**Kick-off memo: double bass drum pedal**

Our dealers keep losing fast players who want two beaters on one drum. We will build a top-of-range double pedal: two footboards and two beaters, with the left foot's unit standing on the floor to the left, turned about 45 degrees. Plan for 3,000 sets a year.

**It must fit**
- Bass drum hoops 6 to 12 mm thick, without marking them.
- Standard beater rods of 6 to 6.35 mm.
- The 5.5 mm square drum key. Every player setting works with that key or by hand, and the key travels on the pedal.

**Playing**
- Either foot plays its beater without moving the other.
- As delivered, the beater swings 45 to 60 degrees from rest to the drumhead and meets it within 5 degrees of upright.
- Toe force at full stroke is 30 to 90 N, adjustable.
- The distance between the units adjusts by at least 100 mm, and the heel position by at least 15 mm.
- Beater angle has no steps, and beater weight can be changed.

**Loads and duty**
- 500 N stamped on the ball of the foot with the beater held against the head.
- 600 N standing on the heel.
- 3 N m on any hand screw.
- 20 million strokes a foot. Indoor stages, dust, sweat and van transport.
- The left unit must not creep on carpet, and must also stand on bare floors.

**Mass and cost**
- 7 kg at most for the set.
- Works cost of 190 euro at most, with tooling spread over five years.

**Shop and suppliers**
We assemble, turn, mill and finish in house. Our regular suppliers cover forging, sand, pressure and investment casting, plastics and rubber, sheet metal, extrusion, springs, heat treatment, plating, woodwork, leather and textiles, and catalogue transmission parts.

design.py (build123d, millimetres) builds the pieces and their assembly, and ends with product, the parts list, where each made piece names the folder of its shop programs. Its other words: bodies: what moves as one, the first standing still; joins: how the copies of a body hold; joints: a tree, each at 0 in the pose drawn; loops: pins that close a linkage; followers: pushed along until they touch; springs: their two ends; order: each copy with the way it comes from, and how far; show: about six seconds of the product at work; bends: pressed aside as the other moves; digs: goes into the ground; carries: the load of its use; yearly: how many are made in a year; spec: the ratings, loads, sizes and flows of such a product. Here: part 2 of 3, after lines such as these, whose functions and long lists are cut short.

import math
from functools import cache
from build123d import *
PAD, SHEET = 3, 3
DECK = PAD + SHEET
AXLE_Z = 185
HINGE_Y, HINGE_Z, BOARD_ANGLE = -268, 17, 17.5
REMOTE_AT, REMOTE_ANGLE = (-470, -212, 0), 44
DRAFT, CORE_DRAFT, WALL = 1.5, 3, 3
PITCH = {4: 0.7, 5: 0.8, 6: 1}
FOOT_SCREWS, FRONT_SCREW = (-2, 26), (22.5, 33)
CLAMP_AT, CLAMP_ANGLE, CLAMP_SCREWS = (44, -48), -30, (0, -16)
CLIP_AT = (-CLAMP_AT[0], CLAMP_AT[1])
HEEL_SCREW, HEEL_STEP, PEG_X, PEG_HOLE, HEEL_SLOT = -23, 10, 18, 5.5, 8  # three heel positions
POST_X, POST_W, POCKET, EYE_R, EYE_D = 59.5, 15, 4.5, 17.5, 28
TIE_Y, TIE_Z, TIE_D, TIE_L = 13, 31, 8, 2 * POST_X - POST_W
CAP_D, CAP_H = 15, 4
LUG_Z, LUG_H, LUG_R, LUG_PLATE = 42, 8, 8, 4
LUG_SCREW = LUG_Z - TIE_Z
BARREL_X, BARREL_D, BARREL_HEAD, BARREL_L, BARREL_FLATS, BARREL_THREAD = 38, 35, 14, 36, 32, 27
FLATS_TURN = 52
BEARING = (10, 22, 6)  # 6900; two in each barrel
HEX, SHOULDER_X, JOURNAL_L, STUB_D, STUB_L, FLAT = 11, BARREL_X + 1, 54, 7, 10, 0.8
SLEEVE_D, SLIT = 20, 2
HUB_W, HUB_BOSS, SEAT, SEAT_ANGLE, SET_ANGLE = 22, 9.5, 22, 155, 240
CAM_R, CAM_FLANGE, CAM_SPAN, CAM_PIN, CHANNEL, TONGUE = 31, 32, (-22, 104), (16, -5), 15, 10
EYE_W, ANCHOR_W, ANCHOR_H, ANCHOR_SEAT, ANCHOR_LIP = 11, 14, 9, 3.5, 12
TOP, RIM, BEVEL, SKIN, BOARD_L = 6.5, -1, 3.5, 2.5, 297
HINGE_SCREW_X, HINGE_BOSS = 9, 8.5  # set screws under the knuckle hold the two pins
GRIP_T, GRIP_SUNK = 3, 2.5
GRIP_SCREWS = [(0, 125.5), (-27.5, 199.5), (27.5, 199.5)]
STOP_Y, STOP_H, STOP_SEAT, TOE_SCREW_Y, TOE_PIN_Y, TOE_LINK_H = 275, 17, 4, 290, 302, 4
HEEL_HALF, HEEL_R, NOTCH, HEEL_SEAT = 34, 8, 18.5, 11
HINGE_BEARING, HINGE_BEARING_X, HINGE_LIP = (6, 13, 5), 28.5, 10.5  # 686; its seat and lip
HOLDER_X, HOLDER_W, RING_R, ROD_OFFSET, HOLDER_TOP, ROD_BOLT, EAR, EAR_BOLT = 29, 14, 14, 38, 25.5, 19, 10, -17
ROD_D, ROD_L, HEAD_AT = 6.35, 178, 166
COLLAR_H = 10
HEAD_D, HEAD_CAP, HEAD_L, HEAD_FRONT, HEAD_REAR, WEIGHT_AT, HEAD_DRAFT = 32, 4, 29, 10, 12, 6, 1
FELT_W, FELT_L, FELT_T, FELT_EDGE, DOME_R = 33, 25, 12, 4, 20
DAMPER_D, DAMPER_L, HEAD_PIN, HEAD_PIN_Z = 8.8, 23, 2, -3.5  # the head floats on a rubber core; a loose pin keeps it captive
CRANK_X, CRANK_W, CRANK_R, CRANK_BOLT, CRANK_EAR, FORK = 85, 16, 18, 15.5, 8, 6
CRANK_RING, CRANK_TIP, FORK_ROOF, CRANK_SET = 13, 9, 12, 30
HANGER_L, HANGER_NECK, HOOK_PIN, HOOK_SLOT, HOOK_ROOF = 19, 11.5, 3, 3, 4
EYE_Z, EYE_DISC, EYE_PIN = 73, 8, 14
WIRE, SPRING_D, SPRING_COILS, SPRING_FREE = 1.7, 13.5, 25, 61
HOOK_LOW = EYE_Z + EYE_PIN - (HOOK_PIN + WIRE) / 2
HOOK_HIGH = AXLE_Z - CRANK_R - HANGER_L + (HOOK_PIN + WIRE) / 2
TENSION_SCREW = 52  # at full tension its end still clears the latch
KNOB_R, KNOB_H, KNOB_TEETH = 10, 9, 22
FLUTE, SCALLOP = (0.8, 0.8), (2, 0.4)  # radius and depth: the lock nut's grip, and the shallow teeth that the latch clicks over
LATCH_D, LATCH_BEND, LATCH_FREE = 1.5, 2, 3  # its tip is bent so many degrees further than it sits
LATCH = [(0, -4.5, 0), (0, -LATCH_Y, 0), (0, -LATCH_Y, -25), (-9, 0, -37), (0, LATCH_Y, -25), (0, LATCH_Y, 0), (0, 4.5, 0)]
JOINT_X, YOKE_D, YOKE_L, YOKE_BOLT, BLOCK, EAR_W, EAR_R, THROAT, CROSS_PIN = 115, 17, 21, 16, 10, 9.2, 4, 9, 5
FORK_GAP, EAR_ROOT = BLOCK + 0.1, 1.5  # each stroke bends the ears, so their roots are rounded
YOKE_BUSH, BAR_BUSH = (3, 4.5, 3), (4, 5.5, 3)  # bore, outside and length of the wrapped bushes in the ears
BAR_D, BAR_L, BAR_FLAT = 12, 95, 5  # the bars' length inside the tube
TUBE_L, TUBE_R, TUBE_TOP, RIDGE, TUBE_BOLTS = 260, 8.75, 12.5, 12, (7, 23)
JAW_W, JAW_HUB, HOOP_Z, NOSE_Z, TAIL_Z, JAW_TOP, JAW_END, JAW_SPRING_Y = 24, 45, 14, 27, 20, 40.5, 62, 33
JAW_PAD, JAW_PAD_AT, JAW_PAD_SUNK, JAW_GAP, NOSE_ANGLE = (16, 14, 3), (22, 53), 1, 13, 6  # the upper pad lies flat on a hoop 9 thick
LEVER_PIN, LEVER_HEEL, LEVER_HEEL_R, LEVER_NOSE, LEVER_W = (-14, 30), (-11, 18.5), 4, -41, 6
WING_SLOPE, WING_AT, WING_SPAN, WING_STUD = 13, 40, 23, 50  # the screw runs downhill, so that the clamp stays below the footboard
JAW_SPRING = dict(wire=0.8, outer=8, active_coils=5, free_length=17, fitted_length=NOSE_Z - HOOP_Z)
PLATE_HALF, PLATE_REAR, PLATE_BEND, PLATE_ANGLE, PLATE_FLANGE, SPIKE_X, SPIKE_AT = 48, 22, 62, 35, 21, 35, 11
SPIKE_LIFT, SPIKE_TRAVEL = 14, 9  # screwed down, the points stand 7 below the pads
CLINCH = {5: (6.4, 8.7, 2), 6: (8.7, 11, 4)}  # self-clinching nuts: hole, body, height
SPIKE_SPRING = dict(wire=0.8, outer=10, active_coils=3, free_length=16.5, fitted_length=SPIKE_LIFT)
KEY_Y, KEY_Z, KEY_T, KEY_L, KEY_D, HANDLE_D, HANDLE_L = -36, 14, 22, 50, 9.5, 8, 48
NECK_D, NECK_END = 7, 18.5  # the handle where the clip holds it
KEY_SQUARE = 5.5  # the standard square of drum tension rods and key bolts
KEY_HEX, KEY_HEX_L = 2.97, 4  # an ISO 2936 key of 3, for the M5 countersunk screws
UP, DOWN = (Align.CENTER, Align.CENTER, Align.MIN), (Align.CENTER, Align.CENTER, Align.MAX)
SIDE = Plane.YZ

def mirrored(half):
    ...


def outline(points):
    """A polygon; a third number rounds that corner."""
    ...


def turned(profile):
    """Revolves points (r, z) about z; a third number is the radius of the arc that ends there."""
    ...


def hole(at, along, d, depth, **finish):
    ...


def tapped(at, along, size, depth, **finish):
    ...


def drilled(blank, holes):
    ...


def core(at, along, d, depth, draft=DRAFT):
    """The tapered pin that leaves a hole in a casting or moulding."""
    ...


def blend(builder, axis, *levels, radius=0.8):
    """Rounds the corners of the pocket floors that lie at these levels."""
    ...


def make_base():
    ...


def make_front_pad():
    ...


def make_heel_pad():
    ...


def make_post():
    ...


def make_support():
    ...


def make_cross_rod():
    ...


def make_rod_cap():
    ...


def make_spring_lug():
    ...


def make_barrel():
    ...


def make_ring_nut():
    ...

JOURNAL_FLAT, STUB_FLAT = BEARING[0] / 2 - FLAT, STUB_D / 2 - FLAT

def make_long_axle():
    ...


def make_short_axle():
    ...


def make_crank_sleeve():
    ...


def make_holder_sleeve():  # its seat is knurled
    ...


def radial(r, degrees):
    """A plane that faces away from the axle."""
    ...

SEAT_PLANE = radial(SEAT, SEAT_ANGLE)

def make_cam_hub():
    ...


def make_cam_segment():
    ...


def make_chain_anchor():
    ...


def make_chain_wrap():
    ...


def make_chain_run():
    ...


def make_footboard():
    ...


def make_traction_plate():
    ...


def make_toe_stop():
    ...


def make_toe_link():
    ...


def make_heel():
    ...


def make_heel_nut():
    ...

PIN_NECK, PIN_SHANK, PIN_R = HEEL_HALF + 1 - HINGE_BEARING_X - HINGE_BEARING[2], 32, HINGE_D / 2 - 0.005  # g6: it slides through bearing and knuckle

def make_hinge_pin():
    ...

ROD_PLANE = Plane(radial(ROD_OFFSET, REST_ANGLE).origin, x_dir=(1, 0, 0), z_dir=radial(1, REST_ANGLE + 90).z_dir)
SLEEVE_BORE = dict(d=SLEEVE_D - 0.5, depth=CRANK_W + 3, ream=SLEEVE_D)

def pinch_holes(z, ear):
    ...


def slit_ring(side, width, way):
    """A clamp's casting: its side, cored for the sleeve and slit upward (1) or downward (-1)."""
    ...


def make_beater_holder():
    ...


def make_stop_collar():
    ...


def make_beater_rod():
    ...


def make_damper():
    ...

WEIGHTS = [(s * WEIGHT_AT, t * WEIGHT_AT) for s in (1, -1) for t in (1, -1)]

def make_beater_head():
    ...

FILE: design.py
FLAT_SEAT, ROUND_SEAT = [Pos(0, y, 0) * Rot(-s * (90 + HEAD_DRAFT), 0, 0) * Pos(0, s * (FELT_L / 2 + 1), 0) for s, y in ((1, HEAD_FRONT), (-1, -HEAD_REAR))]
FELT_PLAN = mirrored([(FELT_W / 2, s * FELT_L / 2, FELT_EDGE + 1) for s in (-1, 1)])


def felt_blank():
    with BuildPart() as blank:
        with BuildSketch():
            add(outline(FELT_PLAN))
        extrude(amount=FELT_T)
    return blank.part

def make_flat_felt():
    with BuildPart() as felt:
        add(felt_blank())
        fillet(felt.faces().sort_by(Axis.Z)[-1].edges(), FELT_EDGE)
    return felt.part


def make_round_felt():
    with BuildPart() as felt:
        add(felt_blank())
        with Locations((0, 0, FELT_T - DOME_R)):
            Sphere(DOME_R, mode=Mode.INTERSECT)
    return felt.part


# ---- Return spring

CRANK_CORE = core((0, -RING_R, CRANK_BOLT), (0, 1, 0), 11.2, RING_R - CRANK_EAR, 2)
CRANK_HOLES = [hole((CRANK_W / 2, 0, 0), (-1, 0, 0), **SLEEVE_BORE), *pinch_holes(CRANK_BOLT, CRANK_EAR), hole((CRANK_W / 2, 0, -CRANK_R), (-1, 0, 0), 3.8, CRANK_W + 2, ream=3.97)]


def crank_fork():
    with BuildPart() as fork:
        with BuildSketch(Plane.XZ):
            add(outline(mirrored([(FORK / 2 + 0.6, -CRANK_R - CRANK_TIP - 2), (FORK / 2 - 0.4, -1.5, 2.4)])))
        extrude(amount=RING_R + 2, both=True)
        Cylinder(FORK_ROOF, CRANK_W, rotation=(0, 90, 0), mode=Mode.SUBTRACT)
    return fork.part


@cache
def crank_casting():
    low, top = -CRANK_R - CRANK_TIP, CRANK_BOLT + 7.5
    with BuildSketch() as side:  # slim on the drum's side, where the link swings up
        Circle(CRANK_RING)
        add(outline([(5, low, 5), (7, -9), (CRANK_EAR + 1, 8), (CRANK_EAR + 1, top, 3), (-11, top, 3), (-RING_R - 1.5, -1, 25), (-4.5, low, 5)]))
    with BuildPart() as crank:
        add(slit_ring(side.sketch, CRANK_W, 1))
        fillet([e for f in crank.faces().filter_by(Axis.X) for e in f.edges() if math.hypot(e.center().Y, e.center().Z) > 12 and abs(e.center().Y) > SLIT or e.center().Z < -CRANK_R], 1.2)
        add([crank_fork(), CRANK_CORE], mode=Mode.SUBTRACT)
    return crank.part


def make_crank():
    return drilled(crank_casting(), CRANK_HOLES)


def hook_hole(z):
    return hole((CRANK_W / 2, 0, z), (-1, 0, 0), 2.8, CRANK_W + 2, ream=HOOK_PIN - 0.03)


# The hook pin slides through the outer leg and is pressed into the inner one only, with the press's anvil behind that leg
HOOK_ENTRY = {**hook_hole(-HANGER_L), "depth": CRANK_W / 2, "ream": HOOK_PIN + 0.03}
HANGER_HOLES = [hole((FORK / 2, 0, 0), (-1, 0, 0), 5.3, FORK + 2, ream=5.5), HOOK_ENTRY, hook_hole(-HANGER_L)]


@cache
def hanger_casting():
    blade, low = FORK / 2 - 0.2, -HANGER_L - 5
    with BuildPart() as hanger:
        with BuildSketch(Plane.XZ):
            add(outline(mirrored([(HOOK_SLOT / 2, HOOK_ROOF - HANGER_L, 1), (HOOK_SLOT / 2, low, 0.6), (CRANK_W / 2, low, 1.5), (CRANK_W / 2, -HANGER_NECK, 2), (blade, -HANGER_NECK, 1), (blade, 5)])))
        extrude(amount=4.5, both=True, taper=DRAFT)
        with BuildSketch(SIDE):
            add(outline(mirrored([(4.4, low + 0.2, 3), (4.4, 1 - HANGER_L, 6), (2.6, -HANGER_NECK, 6), (4.4, -2, 6), (4.4, 4.4, 4.3)])))
        extrude(amount=CRANK_W, both=True, mode=Mode.INTERSECT)
    return hanger.part


def make_spring_link():
    return drilled(hanger_casting(), HANGER_HOLES)


def coil(outer, wire, fitted_length, **_):
    return turned([(outer / 2 - wire, 0), (outer / 2, 0), (outer / 2, fitted_length), (outer / 2 - wire, fitted_length)])


RETURN_SPRING = dict(wire=WIRE, outer=SPRING_D, active_coils=SPRING_COILS, free_length=SPRING_FREE, fitted_length=HOOK_HIGH - HOOK_LOW)


def make_return_spring():
    hook, length = SPRING_D - 1.5 * WIRE, RETURN_SPRING["fitted_length"]
    with BuildPart() as spring:
        with Locations((0, 0, hook)):
            add(coil(SPRING_D, WIRE, length - 2 * hook))
        with BuildSketch(Plane.XZ.shift_origin((0, 0, length / 2))):
            SlotOverall(length, SPRING_D - 0.2, rotation=90)
            SlotOverall(length - WIRE, SPRING_D - 2 * WIRE + 0.2, rotation=90, mode=Mode.SUBTRACT)
        extrude(amount=WIRE / 2, both=True)
    return spring.part


EYE_HOLES = [hole((0, 0, 0), (0, 0, 1), 5, EYE_DISC + 3, tap=6, tap_depth=EYE_DISC + 2), hook_hole(EYE_PIN)]


@cache
def eye_casting():
    with BuildPart() as eye:
        add(turned([(2.3, 0), (8, 0), (9.8, 1.8, 1.8), (10, EYE_DISC - 2), (9, EYE_DISC), (2.3, EYE_DISC), (2.1, EYE_DISC - 2)]))
        for z, inset in ((EYE_DISC - 1, 0), (EYE_PIN + 4.5, 0.3)):
            with BuildSketch(Plane((CRANK_W / 4 + 1.5, 0, z))):
                RectangleRounded(CRANK_W / 2 - 3 - 2 * inset, 9 - 2 * inset, 1.2)
        loft()
        fillet(eye.faces().sort_by(Axis.Z)[-1].edges(), 1)
        mirror(about=SIDE)
        with BuildSketch(Plane((0, -10, 0))):
            RectangleRounded(2.2, 7, 0.8)
        extrude(amount=EYE_DISC / 2, taper=CORE_DRAFT, mode=Mode.SUBTRACT)
    return eye.part


def make_spring_eye():
    return drilled(eye_casting(), EYE_HOLES)


KNOB_HOLE = hole((0, 0, 0), (0, 0, 1), 5, KNOB_H + 4, tap=6, tap_depth=KNOB_H + 3)


@cache
def knob_blank(groove, depth):
    with BuildPart() as knob:
        with BuildSketch():
            Circle(KNOB_R)
            with PolarLocations(KNOB_R + groove - depth, KNOB_TEETH, start_angle=90):
                Circle(groove, mode=Mode.SUBTRACT)
        extrude(amount=KNOB_H, taper=0.6)
        with BuildSketch():  # cored on the side toward the lug
            Circle(7.5)
            Circle(5, mode=Mode.SUBTRACT)
        extrude(amount=KNOB_H - WALL, taper=2, mode=Mode.SUBTRACT)
        blend(knob, Axis.Z, KNOB_H - WALL)
        add(core((0, 0, 0), (0, 0, 1), 4.7, KNOB_H), mode=Mode.SUBTRACT)
    return knob.part


def make_tension_nut():
    return drilled(knob_blank(*SCALLOP), [KNOB_HOLE])


def make_lock_nut():
    return drilled(knob_blank(*FLUTE), [KNOB_HOLE])


def make_latch():
    with BuildPart() as latch:
        with BuildLine() as path:
            FilletPolyline(*LATCH, radius=LATCH_BEND)
        with BuildSketch(Plane(LATCH[0], z_dir=(0, 1, 0))):
            Circle(LATCH_D / 2)
        sweep(path=path.wire())
    return latch.part


# ---- Link shaft

def fork(profile, turn):
    """A yoke: two ears with rounded ends, about the middle of the joint."""
    with BuildPart() as yoke:
        add(turned(profile))
        with BuildSketch(Plane.XZ.rotated((0, 0, turn))):
            with Locations((0, THROAT)):
                Rectangle(2 * YOKE_D, 2 * THROAT, align=(Align.CENTER, Align.MAX))
            add(outline(mirrored([(EAR_W / 2, -EAR_W / 2, EAR_R), (EAR_W / 2, THROAT)])), mode=Mode.SUBTRACT)
        extrude(amount=YOKE_D, both=True, mode=Mode.SUBTRACT)
        with Locations((0, 0, THROAT)):
            Box(2 * YOKE_D, FORK_GAP, 2 * THROAT, rotation=(0, 0, turn), align=DOWN, mode=Mode.SUBTRACT)
        fillet(yoke.edges().filter_by(GeomType.LINE).filter_by(Plane.XY).filter_by_position(Axis.Z, THROAT - 0.1, THROAT + 0.1), EAR_ROOT)
    return yoke.part


FORK_OUTSIDE = [(0, -EAR_W / 2), (YOKE_D / 2, -EAR_W / 2), (YOKE_D / 2, YOKE_L - 0.5), (YOKE_D / 2 - 0.5, YOKE_L)]
YOKE_BORE = hole((0, 0, YOKE_L), (0, 0, -1), STUB_D - 0.2, 14, ream=STUB_D)
YOKE_HOLES = [hole((0, YOKE_D / 2, 0), (0, -1, 0), YOKE_BUSH[1] - 0.2, YOKE_D + 2, ream=YOKE_BUSH[1]),
              *[hole(Vector(0, 0, YOKE_BOLT) + way * YOKE_D / 2, -way, 4.2, 9, tap=5, tap_depth=7.5) for way in (Vector(0, 1, 0), Vector(-1, 0, 0))]]
BAR_END = YOKE_L + BAR_L
BAR_PROFILE = [*FORK_OUTSIDE, (BAR_D / 2, YOKE_L), (BAR_D / 2, BAR_END - 0.8), (BAR_D / 2 - 0.8, BAR_END), (0, BAR_END)]
BAR_HOLES = [hole((YOKE_D / 2, 0, 0), (-1, 0, 0), BAR_BUSH[1] - 0.2, YOKE_D + 2, ream=BAR_BUSH[1]),
             hole((0, YOKE_D / 2, YOKE_BOLT), (0, -1, 0), 3, 0.5)]  # an index dot, by which the two joints are set in phase
BAR_FLAT_SPAN = (YOKE_L + 2, BAR_END - 3)


def make_yoke():
    return drilled(fork([*FORK_OUTSIDE, (0, YOKE_L)], 0), [YOKE_BORE, *YOKE_HOLES])


def make_sliding_bar():
    with BuildPart() as bar:
        add(fork(BAR_PROFILE, 90))
        with Locations((0, BAR_FLAT + 1, BAR_FLAT_SPAN[0])):
            Box(BAR_D, 2, BAR_FLAT_SPAN[1] - BAR_FLAT_SPAN[0], align=UP, mode=Mode.SUBTRACT)
    return drilled(bar.part, BAR_HOLES)


CROSS_HOLES = [hole((BLOCK / 2, 0, 0), (-1, 0, 0), CROSS_PIN - 0.2, BLOCK + 2, ream=CROSS_PIN), hole((0, BLOCK / 2, 0), (0, -1, 0), 2.8, BLOCK + 2, ream=2.97)]


def make_cross_block():
    with BuildPart() as block:
        Box(BLOCK, BLOCK, BLOCK)
    return drilled(block.part, CROSS_HOLES)


TRUNNION_R, CROSS_PIN_END = BAR_BUSH[0] / 2 - 0.005, YOKE_D / 2 - 0.2  # its ends run in the bushes
CROSS_PIN_R = CROSS_PIN / 2 - 0.005  # g6, ground: it slides into the block and turns until its hole lines up; the dowel then holds it
CROSS_PIN_HALF = [(0, CROSS_PIN_END), (TRUNNION_R - 0.2, CROSS_PIN_END), (TRUNNION_R, CROSS_PIN_END - 0.2), (TRUNNION_R, BLOCK / 2 - 0.1), (CROSS_PIN_R, BLOCK / 2 - 1)]
CROSS_PIN_PROFILE = CROSS_PIN_HALF + [(r, -z) for r, z in reversed(CROSS_PIN_HALF)]
CROSS_PIN_HOLE = hole((0, CROSS_PIN / 2, 0), (0, -1, 0), 3.2, CROSS_PIN + 1)  # the small pin passes through


def make_cross_pin():
    return drilled(turned(CROSS_PIN_PROFILE), [CROSS_PIN_HOLE])


TUBE_SCREWS = [*TUBE_BOLTS, *[TUBE_L - z for z in TUBE_BOLTS]]
TUBE_HOLES = [hole((0, TUBE_TOP, z), (0, -1, 0), 5, 11, tap=6, tap_depth=9.5) for z in TUBE_SCREWS]


def tube_section():
    with BuildSketch() as section:
        Circle(TUBE_R)
        add(outline(mirrored([(RIDGE / 2, 0), (RIDGE / 2, TUBE_TOP, 1)])))
        Circle(BAR_D / 2 + 0.15, mode=Mode.SUBTRACT)
    return section.sketch


def make_link_tube():
    with BuildPart() as tube:
        with BuildSketch():
            add(tube_section())
        extrude(amount=TUBE_L)
    return drilled(tube.part, TUBE_HOLES)


# ---- Hoop clamp: takes drum hoops 6 to 12 thick

FRONT_SCREWS = [(s * FRONT_SCREW[0], FRONT_SCREW[1]) for s in (1, -1)]
LOWER_JAW_HOLES = [tapped((x, y, DECK), (0, 0, 1), 5, 12, countersink=6) for x, y in FRONT_SCREWS]
LOWER_PADS = [Pos(s * JAW_PAD_AT[0], JAW_PAD_AT[1], HOOP_Z - JAW_PAD_SUNK) for s in (1, -1)]
UPPER_PAD = Pos(0, JAW_PAD_AT[1], HOOP_Z - JAW_PAD_SUNK + 2 * JAW_PAD[2] + JAW_GAP) * Rot(180 + NOSE_ANGLE, 0, 0)
JAW_PAD_PLAN = mirrored([(JAW_PAD[0] / 2, s * JAW_PAD[1] / 2, 2) for s in (-1, 1)])


def make_jaw_pad():
    with BuildPart() as pad:
        with BuildSketch():
            add(outline(JAW_PAD_PLAN))
        extrude(amount=JAW_PAD[2])
    return pad.part


@cache
def lower_jaw_casting():
    with BuildPart() as jaw:
        with BuildSketch(Plane.XY.offset(DECK)):
            add(outline(mirrored([(JAW_HUB, 22, 3), (JAW_HUB, 32, 3), (32, 44, 5), (32, JAW_END, 3), (12, JAW_END, 3), (12, 44, 3)])))
        extrude(amount=HOOP_Z - DECK, taper=2)
        with BuildSketch(Plane.XY.offset(DECK)):
            with Locations((22, 50), (-22, 50)):
                RectangleRounded(12, 17, 2)
            with Locations((34, 29), (-34, 29)):
                Circle(3.5)
            with Locations((0, JAW_SPRING_Y)):
                RectangleRounded(22, 14, 2)
        extrude(amount=HOOP_Z - DECK - 3.5, taper=4, mode=Mode.SUBTRACT)
        blend(jaw, Axis.Z, HOOP_Z - 3.5)
        with BuildSketch(*[Plane(at) for at in LOWER_PADS]):
            RectangleRounded(JAW_PAD[0] + 0.4, JAW_PAD[1] + 0.4, 2.2)
        extrude(amount=JAW_PAD_SUNK, mode=Mode.SUBTRACT)
        with BuildSketch(Plane.XY.offset(HOOP_Z)):  # guides for the upper jaw
            with Locations(*[(s * (JAW_W / 2 + 2.6), 28) for s in (1, -1)]):
                RectangleRounded(5, 9, 1.5)
        extrude(amount=TIE_Z + 3 - HOOP_Z, taper=1.5)
        add([core((0, JAW_SPRING_Y, HOOP_Z), (0, 0, 1), 5.6, 3, 5), *[core((x, y, HOOP_Z), (0, 0, 1), 10, 2, 5) for x, y in FRONT_SCREWS]])
        add([core((x, y, DECK), (0, 0, 1), 3.9, 7) for x, y in FRONT_SCREWS], mode=Mode.SUBTRACT)
    return jaw.part


def make_lower_jaw():
    return drilled(lower_jaw_casting(), LOWER_JAW_HOLES)


UPPER_JAW_HOLES = [hole((s * JAW_HUB, TIE_Y, TIE_Z), (-s, 0, 0), TIE_D + 0.2, JAW_HUB + 1) for s in (1, -1)]

@cache
def upper_jaw_casting():
    half = JAW_PAD[1] / 2 + 0.3
    seat = [tuple((UPPER_PAD * Pos(0, y, z)).position)[1:] for y, z in ((half + 2, JAW_PAD_SUNK), (half + 0.3, JAW_PAD_SUNK), (half, 0), (-half, 0), (-half - 0.3, JAW_PAD_SUNK), (-half - 2, JAW_PAD_SUNK))]
    with BuildPart() as jaw:
        with BuildSketch(SIDE):
            add(outline([(-32, TAIL_Z, 1), (-8, TAIL_Z, 10), (6, 22, 8), (19, 22, 5), (25, NOSE_Z, 3), (39, NOSE_Z, 3), *seat,
                         (JAW_END, 36.5, 2), (36, JAW_TOP, 30), (7, JAW_TOP, 12), (-32, TAIL_Z + 4.5, 2)]))
        extrude(amount=JAW_W / 2, both=True, taper=1)
        for s in (1, -1):
            with BuildSketch(SIDE.offset(s * JAW_W / 2)):
                add(outline([(-20, 23, 1), (-8, 23, 10), (3, 24.5, 1), (3, 35.5, 1), (-20, 26.5, 1)]))
                add(outline([(23, 30, 1), (38, 30, 2), (45, 34.5, 1), (45, 36.5, 0.8), (36, 37.5, 10), (23, 37.5, 1)]))
            extrude(amount=-s * (JAW_W / 2 - 2), taper=2, mode=Mode.SUBTRACT)
        add(core((0, JAW_SPRING_Y, NOSE_Z + 1), (0, 0, -1), 5.6, 4, 5))
        add([core((0, TIE_Y, TIE_Z), (s, 0, 0), 17, JAW_HUB) for s in (1, -1)])
        add([core((s * JAW_HUB, TIE_Y, TIE_Z), (-s, 0, 0), TIE_D - 0.2, JAW_HUB, 1) for s in (1, -1)], mode=Mode.SUBTRACT)
    return jaw.part


def make_upper_jaw():
    return drilled(upper_jaw_casting(), UPPER_JAW_HOLES)


BLOCK_FACE, BLOCK_BOSS, BLOCK_HALF = 4, 23, 9
WING_AXIS = Plane((LEVER_HEEL[0], 0, LEVER_HEEL[1]), x_dir=(0, 1, 0), z_dir=Vector(1, 0, 0).rotate(Axis.Y, -WING_SLOPE))
BOSS_END = WING_AXIS.offset(BLOCK_BOSS).origin
BLOCK_CORE = core(BOSS_END, -WING_AXIS.z_dir, 4.8, 4.5, WING_SLOPE + 1.5)  # a lead for the drill, steep enough to draw level
BLOCK_HOLES = [*[hole((x, 0, DECK), (0, 0, 1), 4.2, 9.9, tap=5, tap_depth=8.6, countersink=6) for x in CLAMP_SCREWS], hole(BOSS_END, -WING_AXIS.z_dir, 5, 15.5, tap=6, tap_depth=14),
               hole((LEVER_PIN[0], BLOCK_HALF, LEVER_PIN[1]), (0, -1, 0), 3.8, 2 * BLOCK_HALF + 2, ream=3.97)]


@cache
def block_casting():
    with BuildPart() as block:
        with BuildSketch(Plane((-13, 0, DECK))):
            RectangleRounded(38, 2 * BLOCK_HALF, 2.5)
        extrude(amount=LEVER_PIN[1] + 5.5 - DECK, taper=1)
        with BuildSketch(Plane.XZ):
            Polygon((BLOCK_FACE, DECK + 8), (8, DECK + 4), (8, 40), (-13, 40), (BLOCK_FACE, 29.5), align=None)
            Polygon((-33, DECK + 3), (-22, DECK + 16), (-21, 40), (-33, 40), align=None)  # leaves a toe that spreads the cam's push over the base
        extrude(amount=BLOCK_HALF, both=True, mode=Mode.SUBTRACT)
        with BuildSketch(Plane((-17, 0, DECK + 7))):
            RectangleRounded(35, LEVER_W + 0.4, 1)
        extrude(amount=LEVER_PIN[1], taper=-1, mode=Mode.SUBTRACT)
        blend(block, Axis.Z, DECK + 7)
        add([core(WING_AXIS.offset(BLOCK_BOSS - 9.5).origin, WING_AXIS.z_dir, 12.5, 9.5, 2), core((CLAMP_SCREWS[0], 0, DECK + 6), (0, 0, 1), 8, 5.5, 2)])
        add([BLOCK_CORE, *[core((x, 0, DECK), (0, 0, 1), 3.9, depth) for x, depth in zip(CLAMP_SCREWS, (9, 5.5))]], mode=Mode.SUBTRACT)
    return block.part


def make_clamp_block():
    return drilled(block_casting(), BLOCK_HOLES)


LEVER_HOLE = hole((LEVER_PIN[0], LEVER_W / 2, LEVER_PIN[1]), (0, -1, 0), 4.1, LEVER_W + 1)


def lever_side():
    with BuildSketch() as side:
        add(outline([LEVER_HEEL, (LEVER_HEEL[0], LEVER_PIN[1]), (LEVER_PIN[0] - 3, LEVER_PIN[1] + 3), (LEVER_NOSE + 7, TAIL_Z - 1.2, 4),
                     (LEVER_NOSE, TAIL_Z - 1.2), (LEVER_NOSE, TAIL_Z - 6.7), (LEVER_HEEL[0], LEVER_HEEL[1] - 3.5)]))
        for at, r in ((LEVER_PIN, 5), (LEVER_HEEL, LEVER_HEEL_R), ((LEVER_NOSE, TAIL_Z - 3.5), 3.5)):
            with Locations(at):
                Circle(r)
    return side.sketch


def make_clamp_cam():
    with BuildPart() as lever:
        with BuildSketch(Plane.XZ):
            add(lever_side())
        extrude(amount=LEVER_W / 2, both=True)
    return drilled(lever.part, [LEVER_HOLE])


WING_THREAD = LEVER_HEEL_R + WING_STUD - WING_AT
WING_CORE = core((0, 0, 0), (0, 0, 1), 4.7, WING_THREAD + 2.5)
WING_HOLE = hole((0, 0, 0), (0, 0, 1), 5, WING_THREAD + 3, tap=6, tap_depth=WING_THREAD + 1.5)


@cache
def wing_casting():
    with BuildPart() as wing:
        for x, thick, low, high in ((-WING_SPAN, 6.5, 9, 18), (0, 9.5, 4, 21), (WING_SPAN, 6.5, 9, 18)):
            with BuildSketch(Plane((x, 0, (low + high) / 2), x_dir=(0, 1, 0), z_dir=(1, 0, 0))):
                RectangleRounded(thick, high - low, thick / 2 - 1)
        loft(ruled=True)
        fillet([e for e in wing.edges() if abs(e.center().X) > WING_SPAN - 0.1], 2)
        add(turned([(0, 0), (4.5, 0), (6.5, 4), (6.5, 7), (4, 18), (0, 18)]))
        add(WING_CORE, mode=Mode.SUBTRACT)
    return wing.part


def make_wing():
    return drilled(wing_casting(), [WING_HOLE])


def make_jaw_spring():
    return coil(**JAW_SPRING)


# ---- Spike plate and drum key

FLANGE = Plane.XY.moved(Pos(0, PLATE_BEND, 2 * SHEET) * Rot(PLATE_ANGLE, 0, 0) * Pos(0, 0, -2 * SHEET))  # underside, from the end of the bend
SPIKES = [FLANGE.location * Pos(s * SPIKE_X, SPIKE_AT, SHEET) for s in (1, -1)]
PLATE_HOLES = [*[hole((x, y, 0), (0, 0, 1), CLINCH[5][0], SHEET + 1) for x, y in FRONT_SCREWS], *[hole(at.position, -FLANGE.z_dir, CLINCH[6][0], SHEET + 1) for at in SPIKES]]


def make_spike_plate():
    with BuildPart() as plate:
        with BuildSketch():
            add(outline(mirrored([(PLATE_HALF, PLATE_REAR, 4), (PLATE_HALF, PLATE_BEND)])))
        extrude(amount=SHEET)
        revolve(plate.faces().sort_by(Axis.Y)[-1], Axis((0, PLATE_BEND, 2 * SHEET), (1, 0, 0)), PLATE_ANGLE)
        with BuildSketch(FLANGE):
            add(outline(mirrored([(PLATE_HALF, 0), (PLATE_HALF, PLATE_FLANGE, 4)])))
        extrude(amount=SHEET)
    return drilled(plate.part, PLATE_HOLES)


SPIKE_L, SPIKE_POINT, SPIKE_HEAD, SPIKE_HEAD_D = 33, 6, 8, 13
SPIKE = [(0, -SPIKE_L), (0.3, -SPIKE_L), (3, SPIKE_POINT - SPIKE_L), (3, 0), (SPIKE_HEAD_D / 2 - 0.5, 0), (SPIKE_HEAD_D / 2, 0.5),
         (SPIKE_HEAD_D / 2, SPIKE_HEAD - 0.5), (SPIKE_HEAD_D / 2 - 0.5, SPIKE_HEAD), (0, SPIKE_HEAD)]


def make_spike():
    return turned(SPIKE)


def make_spike_spring():
    return coil(**SPIKE_SPRING)


CLIP_L, CLIP_FLOOR, CLIP_BASE, CLIP_GAP, CLIP_ARM, CLIP_MOUTH = 12, 2, 6, 8.3, 1.6, 6
CLIP_HOLE = hole((0, 0, 0), (0, 0, 1), 5.5, CLIP_FLOOR + 0.5)


@cache
def clip_moulding():
    inner, outer, lip = CLIP_GAP / 2, CLIP_GAP / 2 + CLIP_ARM, CLIP_MOUTH / 2
    with BuildPart() as clip:
        with BuildSketch(Plane.XZ):
            add(outline(mirrored([(7.5, 0, 1), (7.5, CLIP_BASE, 1), (outer, CLIP_BASE, 0.6), (outer, KEY_Z + 3, 2), (8, KEY_Z + 8, 0.6), (6.3, KEY_Z + 9, 0.6),
                                  (lip, KEY_Z + 2.5, 2), (lip, KEY_Z), (2.4, KEY_Z - 2), (2.4, KEY_Z - 3.2, 0.3), (inner, KEY_Z - 4.5, 1), (inner, CLIP_BASE - 0.5)])))
            with Locations((0, KEY_Z)):
                Circle(NECK_D / 2 - 0.04, mode=Mode.SUBTRACT)
        extrude(amount=CLIP_L / 2, both=True, taper=0.6)
        with BuildSketch(Plane.XZ.offset(-CLIP_L / 2)):  # room for its nut
            with Locations((0, CLIP_FLOOR)):
                Rectangle(CLIP_GAP - 0.05, CLIP_BASE, align=(Align.CENTER, Align.MIN))
        extrude(amount=CLIP_L - 1.3, taper=0.6, mode=Mode.SUBTRACT)
    return clip.part


def make_key_clip():
    return drilled(clip_moulding(), [CLIP_HOLE])


KEY_PROFILE = [(0, -KEY_T), (1.4, -KEY_T), (1.8, 0.4 - KEY_T), (1.8, KEY_HEX_L - KEY_T), (3.75, KEY_HEX_L + 1 - KEY_T), (3.75, -7), (5.25, -7), (5.25, -5), (KEY_D / 2, -5),
               (KEY_D / 2, KEY_L - KEY_T - 0.4), (KEY_D / 2 - 0.4, KEY_L - KEY_T), (0, KEY_L - KEY_T)]
KEY_PILOT, KEY_DEPTH, KEY_CORNER = hole((0, 0, KEY_L - KEY_T), (0, 0, -1), KEY_SQUARE + 0.1, 11), 8, 0.5
KEY_HOLE = hole((-KEY_D / 2, 0, 0), (1, 0, 0), 4.8, KEY_D + 2, ream=5)
HANDLE = [(0, -3.5), (2.1, -3.5), (2.51, -2.5), (2.51, KEY_D / 2), (NECK_D / 2, KEY_D / 2), (NECK_D / 2, NECK_END), (HANDLE_D / 2, NECK_END),
          (HANDLE_D / 2, HANDLE_L), (0, HANDLE_L + HANDLE_D / 2, HANDLE_D / 2)]


def key_hexagon():
    with BuildSketch() as hexagon:
        RegularPolygon(KEY_HEX / 2, 6, major_radius=False)
    return hexagon.sketch


def make_key_socket():
    with BuildPart() as key:
        add(drilled(turned(KEY_PROFILE), [KEY_PILOT, KEY_HOLE]))
        with BuildSketch(Plane(KEY_PILOT["at"])):
            RectangleRounded(KEY_PILOT["d"], KEY_PILOT["d"], KEY_CORNER)
        extrude(amount=-KEY_DEPTH, mode=Mode.SUBTRACT)
        with BuildSketch(Plane.XY.offset(-KEY_T)):
            Circle(KEY_HEX)
            add(key_hexagon(), mode=Mode.SUBTRACT)
        extrude(amount=KEY_HEX_L, mode=Mode.SUBTRACT)
    return key.part


def make_key_handle():  # its spigot is knurled
    return turned(HANDLE)


# ---- Bought parts

def screw(head, d, length, socket):
    """Head as points (r, z) from the shank outward; the shank points down."""
    with BuildPart() as part:
        add(turned([(0, -length), (0.4 * d, -length), (d / 2, 0.1 * d - length), *head, (0, head[-1][1])]))
        with BuildSketch(Plane.XY.offset(head[-1][1])):
            RegularPolygon(socket / 2, 6, major_radius=False)
        extrude(amount=-0.65 * socket, mode=Mode.SUBTRACT)
    return part.part


def countersunk_screw(d, length):
    return screw([(d / 2, -0.62 * d), (1.12 * d, 0)], d, length, 0.6 * d)


def cap_screw(d, length):
    return screw([(d / 2, 0), (0.75 * d + 0.5, 0), (0.75 * d + 0.5, 0.9 * d), (0.65 * d + 0.5, d)], d, length, d - 1)


def button_screw(d, length):
    return screw([(d / 2, 0), (0.95 * d, 0), (0.95 * d, 0.3), (0.42 * d, 0.55 * d, d)], d, length, 2.5)


def set_screw(d, length):
    return screw([(d / 2, 0)], d, length, d / 2)


def slotted_screw(d, length):
    with BuildPart() as part:
        add(turned([(0, -length), (d / 2, -length), (d / 2, 0), (3.5, 0), (3.5, 2.2), (3.1, 2.6), (0, 2.6)]))
        with Locations((0, 0, 2.6)):
            Box(1.2, 8, 2.4, mode=Mode.SUBTRACT)
    return part.part


def key_bolt(d, length):
    collar, rim, lead = d / 2 + 2, 0.3 * d, 0.7 * PITCH[d]
    with BuildPart() as bolt:
        with BuildSketch(Plane.XY.offset(rim)):
            RectangleRounded(KEY_SQUARE, KEY_SQUARE, 0.5)
        extrude(amount=6.5)
        Cone(KEY_SQUARE / 2 + rim + 6.4, KEY_SQUARE / 2 - 0.1, rim + 6.5, align=UP, mode=Mode.INTERSECT)
        add(turned([(0, -length), (d / 2 - lead, -length), (d / 2, lead - length), (d / 2, 0), (collar, 0), (collar, rim - 0.6), (collar - 0.6, rim, 0.6), (0, rim)]))
    return bolt.part


def pin(d, start, end):
    c = d / 10
    return turned([(0, start), (d / 2 - c, start), (d / 2, start + c), (d / 2, end - c), (d / 2 - c, end), (0, end)])


def ring(bore, outside, start, end):
    return turned([(bore / 2, start), (outside / 2, start), (outside / 2, end), (bore / 2, end)])


def inner_ring(bore, outside, width):
    return ring(bore, bore + 0.32 * (outside - bore), 0, width)


def outer_ring(bore, outside, width):
    shield, race = bore / 2 + 0.16 * (outside - bore) + 0.1, outside / 2 - 0.1 * (outside - bore)
    return turned([(shield, 0.3), (race, 0.3), (race, 0), (outside / 2, 0), (outside / 2, width), (race, width), (race, width - 0.3), (shield, width - 0.3)])


def clinch_nut(d):
    shank, body, height = CLINCH[d]
    return turned([(d / 2, -0.9), (shank / 2, -0.9), (shank / 2, 0), (body / 2, 0), (body / 2, height), (d / 2, height)])


def hexagon_nut(d, flats, height):
    with BuildPart() as nut:
        with BuildSketch():
            RegularPolygon(flats / 2, 6, major_radius=False)
            Circle(d / 2, mode=Mode.SUBTRACT)
        extrude(amount=height)
    return nut.part


# ---- Where the pieces stand

def across(x, y=0, z=0, way=1):
    """Lays a piece's z along the axle, with its y upward."""
    return Plane((x, y, z), x_dir=(0, way, 0), z_dir=(way, 0, 0)).location


def facing(at, way):
    return Plane(at, z_dir=way).location


def from_below(x, y):
    return facing((x, y, PAD), (0, 0, -1))


MAIN, REMOTE = UNITS = Location(), Location(REMOTE_AT, (0, 0, REMOTE_ANGLE))
RIGHT, LEFT, FAR = AXLES = Pos(0, 0, AXLE_Z), Pos(0, 0, AXLE_Z) * Rot(0, 0, 180), REMOTE * Pos(0, 0, AXLE_Z)
DRIVES, SIDES = (RIGHT, FAR), (1, -1)
POSTS = [Pos(POST_X, 0, 0), Pos(-POST_X, 0, 0), REMOTE * Pos(POST_X, 0, 0)]
BARRELS = [a * across(0) * Rot(0, 0, s * FLATS_TURN) for a, s in zip(AXLES, (1, -1, 1))]
HEELS = [unit * Pos(0, HINGE_Y, 0) for unit in UNITS]
BOARDS = [heel * Pos(0, 0, HINGE_Z) * Rot(BOARD_ANGLE, 0, 0) for heel in HEELS]
HOLDERS = [Pos(s * HOLDER_X, 0, AXLE_Z) for s in SIDES]
RODS = [holder * ROD_PLANE.location for holder in HOLDERS]
HEADS = [rod * Pos(0, 0, HEAD_AT) for rod in RODS]
CRANKS = [Pos(s * CRANK_X, 0, AXLE_Z) for s in SIDES]
HANGERS = [crank * Pos(0, 0, -CRANK_R) for crank in CRANKS]
SPRINGS = [Pos(s * CRANK_X, 0, 0) for s in SIDES]
LUGS = [Pos(s * (POST_X + POST_W / 2), 0, LUG_Z) * Rot(0, 90 - 90 * s, 0) for s in SIDES]
YOKES = [axle_at * across(JOINT_X, way=-1) for axle_at in (LEFT, FAR)]
SHAFT = YOKES[1].position - YOKES[0].position
BARS = [Plane(yoke.position, x_dir=Vector(0, 0, s).cross(SHAFT), z_dir=SHAFT * s).location for yoke, s in zip(YOKES, SIDES)]
TUBE = BARS[0] * Pos(0, 0, (SHAFT.length - TUBE_L) / 2)
CLAMP = Location((*CLAMP_AT, 0), (0, 0, CLAMP_ANGLE))
WING = CLAMP * WING_AXIS.location
LATCHES = [at * Pos(0, 0, LUG_Z) * Rot(0, 0, 90 - 90 * s) for at, s in zip(SPRINGS, SIDES)]
SPIKE_SEATS = [REMOTE * Pos(0, 0, DECK) * at for at in SPIKES]
CLIP = REMOTE * Pos(*CLIP_AT, DECK)
KEY = REMOTE * across(CLIP_AT[0], KEY_Y, DECK + KEY_Z)

if __name__ == "__main__":
    def copies(piece, places):
        return [place * piece for place in places]

    bearings = [a * across(x) for a in AXLES for x in (SHOULDER_X, BARREL_X + BARREL_L - BEARING[2])]
    hinge_bearings = [b * across(s * HINGE_BEARING_X, way=s) for b in BOARDS for s in SIDES]
    assembly = Compound(children=[
        *copies(make_base(), [u * Pos(0, 0, PAD) for u in UNITS]),  # Base
        *copies(make_heel_pad(), UNITS),  # Heel pad
        *copies(make_front_pad(), UNITS),  # Front pad
        *copies(make_post(), POSTS),  # Post
        REMOTE * Pos(-POST_X, 0, 0) * make_support(),  # Support-1
        *copies(countersunk_screw(5, 16), [u * from_below(s * POST_X, y) for u in UNITS for s in SIDES for y in FOOT_SCREWS]),  # Foot screw
        *copies(make_cross_rod(), [u * across(-TIE_L / 2, TIE_Y, TIE_Z) for u in UNITS]),  # Cross rod
        *copies(make_rod_cap(), [REMOTE * across(s * (POST_X + POST_W / 2), TIE_Y, TIE_Z, s) for s in SIDES]),  # Rod cap
        *copies(make_spring_lug(), LUGS),  # Spring lug
        *copies(countersunk_screw(5, 30), [u * across(s * (POST_X + POST_W / 2 + CAP_H), TIE_Y, TIE_Z, s) for u in UNITS for s in SIDES]),  # Rod screw
        *copies(countersunk_screw(5, 16), [across(s * (POST_X + POST_W / 2 + LUG_PLATE), TIE_Y, LUG_Z + LUG_SCREW, s) for s in SIDES]),  # Lug screw
        *copies(make_barrel(), [b * Pos(0, 0, BARREL_X) for b in BARRELS]),  # Barrel
        *copies(make_ring_nut(), [b * Pos(0, 0, POST_X + POST_W / 2) for b in BARRELS]),  # Ring nut
        *copies(outer_ring(*BEARING), bearings),  # Axle bearing outer
        *copies(inner_ring(*BEARING), bearings),  # Axle bearing inner
        *copies(make_long_axle(), [a * across(SHOULDER_X) for a in DRIVES]),  # Long axle
        LEFT * across(SHOULDER_X) * make_short_axle(),  # Short axle-1
        *copies(make_crank_sleeve(), [a * across(BARREL_X + BARREL_L) for a in AXLES]),  # Crank sleeve
        *copies(make_holder_sleeve(), [a * across(HOLDER_X + HOLDER_W / 2 + 1.5, way=-1) for a in AXLES[:2]]),  # Holder sleeve
        *copies(set_screw(4, 5), [a * Pos(CRANK_X, 0, JOURNAL_FLAT + 5) for a in AXLES]),  # Crank sleeve screw
        *copies(set_screw(4, 4), [a * facing((HOLDER_X, -HEX / 2 - 4, 0), (0, -1, 0)) for a in AXLES[:2]]),  # Holder sleeve screw
        *copies(make_cam_hub(), DRIVES),  # Cam hub
        *copies(set_screw(5, 6), [a * radial(HEX / 2 + 6, SET_ANGLE).location for a in DRIVES]),  # Hub screw
        *copies(make_cam_segment(), DRIVES),  # Cam segment
        *copies(slotted_screw(4, 18), [a * across(-HUB_W / 2, *CAM_PIN, -1) * Rot(0, 0, 90) for a in DRIVES]),  # Cam screw
        *copies(make_chain_anchor(), [a * SEAT_PLANE.location for a in DRIVES]),  # Chain anchor
        *copies(key_bolt(6, 16), [a * SEAT_PLANE.offset(ANCHOR_SEAT).location for a in DRIVES]),  # Anchor bolt
        *copies(make_chain_wrap(), DRIVES),  # Chain wrap
        *copies(make_chain_run(), DRIVES),  # Chain run
        *copies(make_footboard(), BOARDS),  # Footboard
        *copies(make_traction_plate(), [b * Pos(0, 0, TOP - GRIP_SUNK) for b in BOARDS]),  # Traction plate
        *copies(countersunk_screw(4, 10), [b * Pos(x, y, TOP - GRIP_SUNK + GRIP_T) for b in BOARDS for x, y in GRIP_SCREWS]),  # Traction screw
        *copies(make_toe_stop(), [b * Pos(0, STOP_Y, TOP) for b in BOARDS]),  # Toe stop
        *copies(cap_screw(4, 12), [b * Pos(0, STOP_Y, TOP + STOP_SEAT) for b in BOARDS]),  # Toe stop screw
        *copies(make_toe_link(), [b * Pos(0, TOE_SCREW_Y, TOP) for b in BOARDS]),  # Toe link
        *copies(button_screw(4, 12), [b * Pos(0, TOE_SCREW_Y, TOP + TOE_LINK_H) for b in BOARDS]),  # Toe link screw
        *copies(make_heel(), HEELS),  # Heel

        *copies(key_bolt(5, 10), [h * Pos(0, HEEL_SCREW, HEEL_SEAT) for h in HEELS]),  # Heel screw
        *copies(make_heel_nut(), [h * Pos(0, HEEL_SCREW, PAD) for h in HEELS]),  # Heel nut
        *copies(outer_ring(*HINGE_BEARING), hinge_bearings),  # Hinge bearing outer
        *copies(inner_ring(*HINGE_BEARING), hinge_bearings),  # Hinge bearing inner
        *copies(make_hinge_pin(), [b * Pos(0, 0, HINGE_BEARING[2]) for b in hinge_bearings]),  # Hinge pin
        *copies(set_screw(4, 5), [b * facing((s * HINGE_SCREW_X, 0, -PIN_R - 5), (0, 0, -1)) for b in BOARDS for s in SIDES]),  # Hinge screw
        *copies(make_beater_holder(), HOLDERS),  # Beater holder
        *copies(make_crank(), CRANKS),  # Crank
        *copies(key_bolt(6, 20), [h * facing((0, -EAR, EAR_BOLT), (0, -1, 0)) for h in HOLDERS]),  # Holder bolt
        *copies(key_bolt(6, 16), [c * facing((0, -CRANK_EAR, CRANK_BOLT), (0, -1, 0)) for c in CRANKS]),  # Crank bolt
        *copies(key_bolt(6, 10), [r * facing((0, -ROD_D / 2 - 10, ROD_BOLT), (0, -1, 0)) for r in RODS]),  # Rod bolt
        *copies(make_beater_rod(), HEADS),  # Beater rod
        *copies(make_stop_collar(), [r * Pos(0, 0, HOLDER_TOP + COLLAR_H / 2) for r in RODS]),  # Stop collar
        *copies(key_bolt(6, 10), [r * facing((0, -ROD_D / 2 - 10, HOLDER_TOP + COLLAR_H / 2), (0, -1, 0)) for r in RODS]),  # Collar screw
        *copies(make_beater_head(), HEADS),  # Beater head
        *copies(make_damper(), [h * Pos(0, 0, -HEAD_L) for h in HEADS]),  # Damper
        *copies(ring(1.2, HEAD_PIN, -8, 8), [h * facing((0, 0, HEAD_PIN_Z), (0, 1, 0)) for h in HEADS]),  # Head pin
        *copies(key_bolt(6, 10), [h * Pos(x, y, HEAD_CAP) for h in HEADS for x, y in WEIGHTS]),  # Beater weight
        *copies(make_flat_felt(), [h * FLAT_SEAT for h in HEADS]),  # Flat felt
        *copies(make_round_felt(), [h * ROUND_SEAT for h in HEADS]),  # Round felt
        *copies(make_spring_link(), [h * Rot(0, 0, 90 - 90 * s) for h, s in zip(HANGERS, SIDES)]),  # Spring link
        *copies(ring(4, 5.5, 0, 4), [h * across(-2) for h in HANGERS]),  # Link bush
        *copies(pin(4, 0, 16), [*[h * across(-8) for h in HANGERS], CLAMP * facing((LEVER_PIN[0], -8, LEVER_PIN[1]), (0, 1, 0))]),  # Pivot pin
        *copies(pin(3, 0, 16), [*[h * across(-8, 0, -HANGER_L) for h in HANGERS], *[s * across(-8, 0, EYE_Z + EYE_PIN) for s in SPRINGS]]),  # Hook pin
        *copies(make_return_spring(), [s * Pos(0, 0, HOOK_LOW) * Rot(0, 0, 90) for s in SPRINGS]),  # Return spring
        *copies(make_spring_eye(), [s * Pos(0, 0, EYE_Z) for s in SPRINGS]),  # Spring eye
        *copies(pin(6, -TENSION_SCREW, 0), [s * Pos(0, 0, EYE_Z + EYE_DISC) for s in SPRINGS]),  # Tension screw
        *copies(make_lock_nut(), [s * Pos(0, 0, LUG_Z + LUG_H / 2) for s in SPRINGS]),  # Lock nut
        *copies(make_tension_nut(), [s * Pos(0, 0, LUG_Z - LUG_H / 2) * Rot(180, 0, 0) for s in SPRINGS]),  # Tension nut
        *copies(make_latch(), LATCHES),  # Latch
        *copies(make_yoke(), YOKES),  # Yoke
        *copies(key_bolt(5, 10), [y * Rot(0, 0, turn) * facing((0, STUB_FLAT + 10, YOKE_BOLT), (0, 1, 0)) for y in YOKES for turn in (0, 90)]),  # Yoke bolt
        *copies(ring(*YOKE_BUSH[:2], 0, YOKE_BUSH[2]), [y * facing((0, s * FORK_GAP / 2, 0), (0, s, 0)) for y in YOKES for s in SIDES]),  # Yoke bush
        *copies(ring(*BAR_BUSH[:2], 0, BAR_BUSH[2]), [b * across(s * FORK_GAP / 2, way=s) for b in BARS for s in SIDES]),  # Bar bush
        *copies(make_cross_block(), BARS),  # Cross block
        *copies(make_cross_pin(), [b * Rot(0, 90, 0) for b in BARS]),  # Cross pin
        *copies(pin(3, 0, 16), [b * facing((0, -8, 0), (0, 1, 0)) for b in BARS]),  # Cross dowel
        *copies(make_sliding_bar(), BARS),  # Sliding bar
        TUBE * make_link_tube(),  # Link tube-1
        *copies(key_bolt(6, 10), [TUBE * Pos(0, BAR_FLAT + 10, z) * Rot(-90, 0, 0) for z in TUBE_SCREWS]),  # Tube bolt
        MAIN * make_lower_jaw(),  # Lower jaw-1
        MAIN * make_upper_jaw(),  # Upper jaw-1
        *copies(make_jaw_pad(), [*LOWER_PADS, UPPER_PAD]),  # Jaw pad
        Pos(0, JAW_SPRING_Y, HOOP_Z) * make_jaw_spring(),  # Jaw spring-1
        CLAMP * make_clamp_block(),  # Clamp block-1
        CLAMP * make_clamp_cam(),  # Clamp cam-1
        WING * Pos(0, 0, WING_AT) * Rot(0, 0, 105) * make_wing(),  # Wing-1
        WING * Pos(0, 0, WING_AT + WING_THREAD) * pin(6, -WING_STUD, 0),  # Wing stud-1
        *copies(countersunk_screw(5, 10), [*[from_below(*at) for at in FRONT_SCREWS], *[CLAMP * from_below(x, 0) for x in CLAMP_SCREWS]]),  # Clamp screw
        REMOTE * Pos(0, 0, DECK) * make_spike_plate(),  # Spike plate-1
        *copies(countersunk_screw(5, 10), [REMOTE * from_below(*at) for at in (*FRONT_SCREWS, CLIP_AT)]),  # Plate screw
        *copies(clinch_nut(5), [REMOTE * Pos(x, y, DECK + SHEET) for x, y in FRONT_SCREWS]),  # Plate nut
        *copies(clinch_nut(6), [at * facing((0, 0, -SHEET), (0, 0, -1)) for at in SPIKE_SEATS]),  # Spike nut
        *copies(make_spike(), [at * Pos(0, 0, SPIKE_LIFT) for at in SPIKE_SEATS]),  # Spike
        *copies(make_spike_spring(), SPIKE_SEATS),  # Spike spring
        CLIP * make_key_clip(),  # Key clip-1
        CLIP * Pos(0, 0, CLIP_FLOOR + 0.07) * Rot(0, 0, 90) * hexagon_nut(5, 8, 4.7),  # Clip nut-1
        KEY * make_key_socket(),  # Key socket-1
        KEY * Rot(0, -90, 0) * make_key_handle(),  # Key handle-1
    ])

# ---- The product


def named(*kinds):
    """named("Post", 1, 3, "Heel", 2) gives Post-1, Post-3 and Heel-2."""
    names, kind = [], None
    for k in kinds:
        if isinstance(k, str):
            kind = k
        else:
            names.append(f"{kind}-{k}")
    return names


def made(material, finish, *names):
    return {name: {"folder": name.lower().replace(" ", "_"), "material": material, "finish": finish} for name in names}


def thread(male, d, start, end, pitch=None):
    return {"male": male, "d": d, "pitch": pitch or PITCH[d], "from": [0, 0, start], "to": [0, 0, end]}


def bought_key_bolt(d, length):
    return {"bought": f"drum key tension screw M{d} x {length}, square 5.5, steel, chrome", "material": "mild steel", "finish": "chrome",
            "grams": round(2.1 + 0.006 * d**2 * length, 1), "threads": [thread(True, d, 0, -length)]}


def bought_dowel(size, grams):
    """m6 where it is only pressed in, h6 where a bush runs on it."""
    return {"bought": f"hardened dowel pin {size} x 16, steel", "material": "hardened steel, 60 HRC", "finish": "ground steel", "grams": grams}


def bought_bush(size, grams):
    return {"bought": f"wrapped composite bush {size}", "material": "mild steel strip with sintered bronze and PTFE lining", "finish": "dark grey steel", "grams": grams}


def put(way, travel, *kinds):
    return {"put": named(*kinds), "from": list(way), "travel": travel}


def group(name, first, steps, way, travel):
    return [{"group": name, "steps": [{"put": named(*first)}, *steps]}, {"put": ["@" + name], "from": list(way), "travel": travel}]


def way_of(place, *way):
    return (place * Pos(*way)).position - place.position


def at_of(place, *at):
    return (place * Pos(*at)).position


def hinge(name, on, moves, place, at=(0, 0, 0), axis=(-1, 0, 0), **more):
    return {"name": name, "type": "hinge", "on": on, "moves": moves, "at": at_of(place, *at), "axis": way_of(place, *axis), **more}


UPWARD, DOWNWARD = (0, 0, 1), (0, 0, -1)


def head_steps(k):
    """Post k with its barrel, bearings, axle and outer sleeve."""
    out = way_of(AXLES[k - 1], 1, 0, 0)
    return [*group(f"barrel {k}", ("Barrel", k), [put(s * out, 10, "Axle bearing outer", n, "Axle bearing inner", n) for s, n in ((-1, 2 * k - 1), (1, 2 * k))], -out, 30),
            put(out, 12, "Ring nut", k), put(-out, 70, *(("Long axle", 1), ("Short axle", 1), ("Long axle", 2))[k - 1]),
            put(out, 35, "Crank sleeve", k), put(UPWARD, 10, "Crank sleeve screw", k)]


def beater_steps(k):
    """Holder, crank and spring link on axle k of the main unit."""
    out = way_of(AXLES[k - 1], 1, 0, 0)
    return [put(-out, 60, "Holder sleeve", k), put(way_of(AXLES[k - 1], 0, -1, 0), 10, "Holder sleeve screw", k), put(-out, 60, "Beater holder", k),
            *group(f"crank {k}", ("Crank", k), [*group(f"link {k}", ("Spring link", k), [put(out, 10, "Link bush", k)], DOWNWARD, 20),
                                                put(out, 20, "Pivot pin", k)], out, 35), put((0, -1, 0), 25, "Holder bolt", k, "Crank bolt", k)]


def cam_steps(k):
    a = DRIVES[k - 1]
    seat = way_of(a * SEAT_PLANE.location, 0, 0, 1)
    return [*group(f"cam {k}", ("Cam hub", k), [put(way_of(a, 1, 0, 0), 30, "Cam segment", k), put(way_of(a, -1, 0, 0), 25, "Cam screw", k),
                                                put(seat, 10, "Chain anchor", k), put(seat, 20, "Anchor bolt", k)], way_of(a, -1, 0, 0), 30),
            put(way_of(a * radial(1, SET_ANGLE).location, 0, 0, 1), 12, "Hub screw", k)]


def board_steps(k):
    up, right, ends = way_of(BOARDS[k - 1], 0, 0, 1), way_of(BOARDS[k - 1], 1, 0, 0), ((1, 2 * k - 1), (-1, 2 * k))
    steps = [put(up, 10, "Traction plate", k, "Toe stop", k), put(up, 20, "Toe link", k), put(up, 30, "Traction screw", 3 * k - 2, 3 * k - 1, 3 * k, "Toe stop screw", k, "Toe link screw", k),
             *group(f"heel {k}", ("Heel", k), [put(s * right, 20, "Hinge bearing outer", n, "Hinge bearing inner", n) for s, n in ends], way_of(UNITS[k - 1], 0, -1, 0), 30),
             *[put(s * right, 40, "Hinge pin", n) for s, n in ends], put(-up, 12, "Hinge screw", 2 * k - 1, 2 * k)]
    return [*group(f"board {k}", ("Footboard", k), steps, UPWARD, 10), put(DOWNWARD, 10, "Heel nut", k), put(UPWARD, 25, "Heel screw", k),
            put(DOWNWARD, 10, "Heel pad", k, "Front pad", k), {"put": named("Chain wrap", k, "Chain run", k), "in_place": "opened"}]


def spring_steps(k):
    out, up, side = (SIDES[k - 1], 0, 0), way_of(RODS[k - 1], 0, 0, 1), way_of(RODS[k - 1], 0, 1, 0)
    head = [put(-up, 30, "Damper", k), put(-up, 35, "Beater rod", k), put(side, 20, "Head pin", k), put(up, 15, "Beater weight", *range(4 * k - 3, 4 * k + 1)), put(side, 15, "Flat felt", k),
            put(-side, 15, "Round felt", k), put(-up, 60, "Stop collar", k), put(-side, 12, "Collar screw", k)]
    return [*group(f"tensioner {k}", ("Spring eye", k), [put(DOWNWARD, 12, "Tension screw", k), put(DOWNWARD, 40, "Lock nut", k)], UPWARD, 28),
            put((0, -1, 0), 20, "Return spring", k), put(out, 20, "Hook pin", k, k + 2), put(DOWNWARD, 20, "Tension nut", k), {"put": named("Latch", k), "in_place": "opened"},
            *group(f"beater {k}", ("Beater head", k), head, up, 45), put(-side, 15, "Rod bolt", k)]


def joint_steps(k):
    """A universal joint, built on its sliding bar."""
    along, side = way_of(BARS[k - 1], 0, 0, 1), way_of(BARS[k - 1], 1, 0, 0)
    return [put(-along, 15, "Cross block", k), put(side, 20, "Cross pin", k), put(side, 8, "Bar bush", 2 * k - 1), put(-side, 8, "Bar bush", 2 * k),
            *group(f"yoke {k}", ("Yoke", k), [put(UPWARD, 8, "Yoke bush", 2 * k - 1), put(DOWNWARD, 8, "Yoke bush", 2 * k)], way_of(YOKES[k - 1], 0, 0, 1), 20),
            put(UPWARD, 20, "Cross dowel", k)]


def yoke_bolts(k):
    return [put(UPWARD, 12, "Yoke bolt", 2 * k - 1), put(way_of(YOKES[k - 1], -1, 0, 0), 12, "Yoke bolt", 2 * k)]


FAR_X, WING_WAY = way_of(REMOTE, 1, 0, 0), way_of(WING, 0, 0, 1)
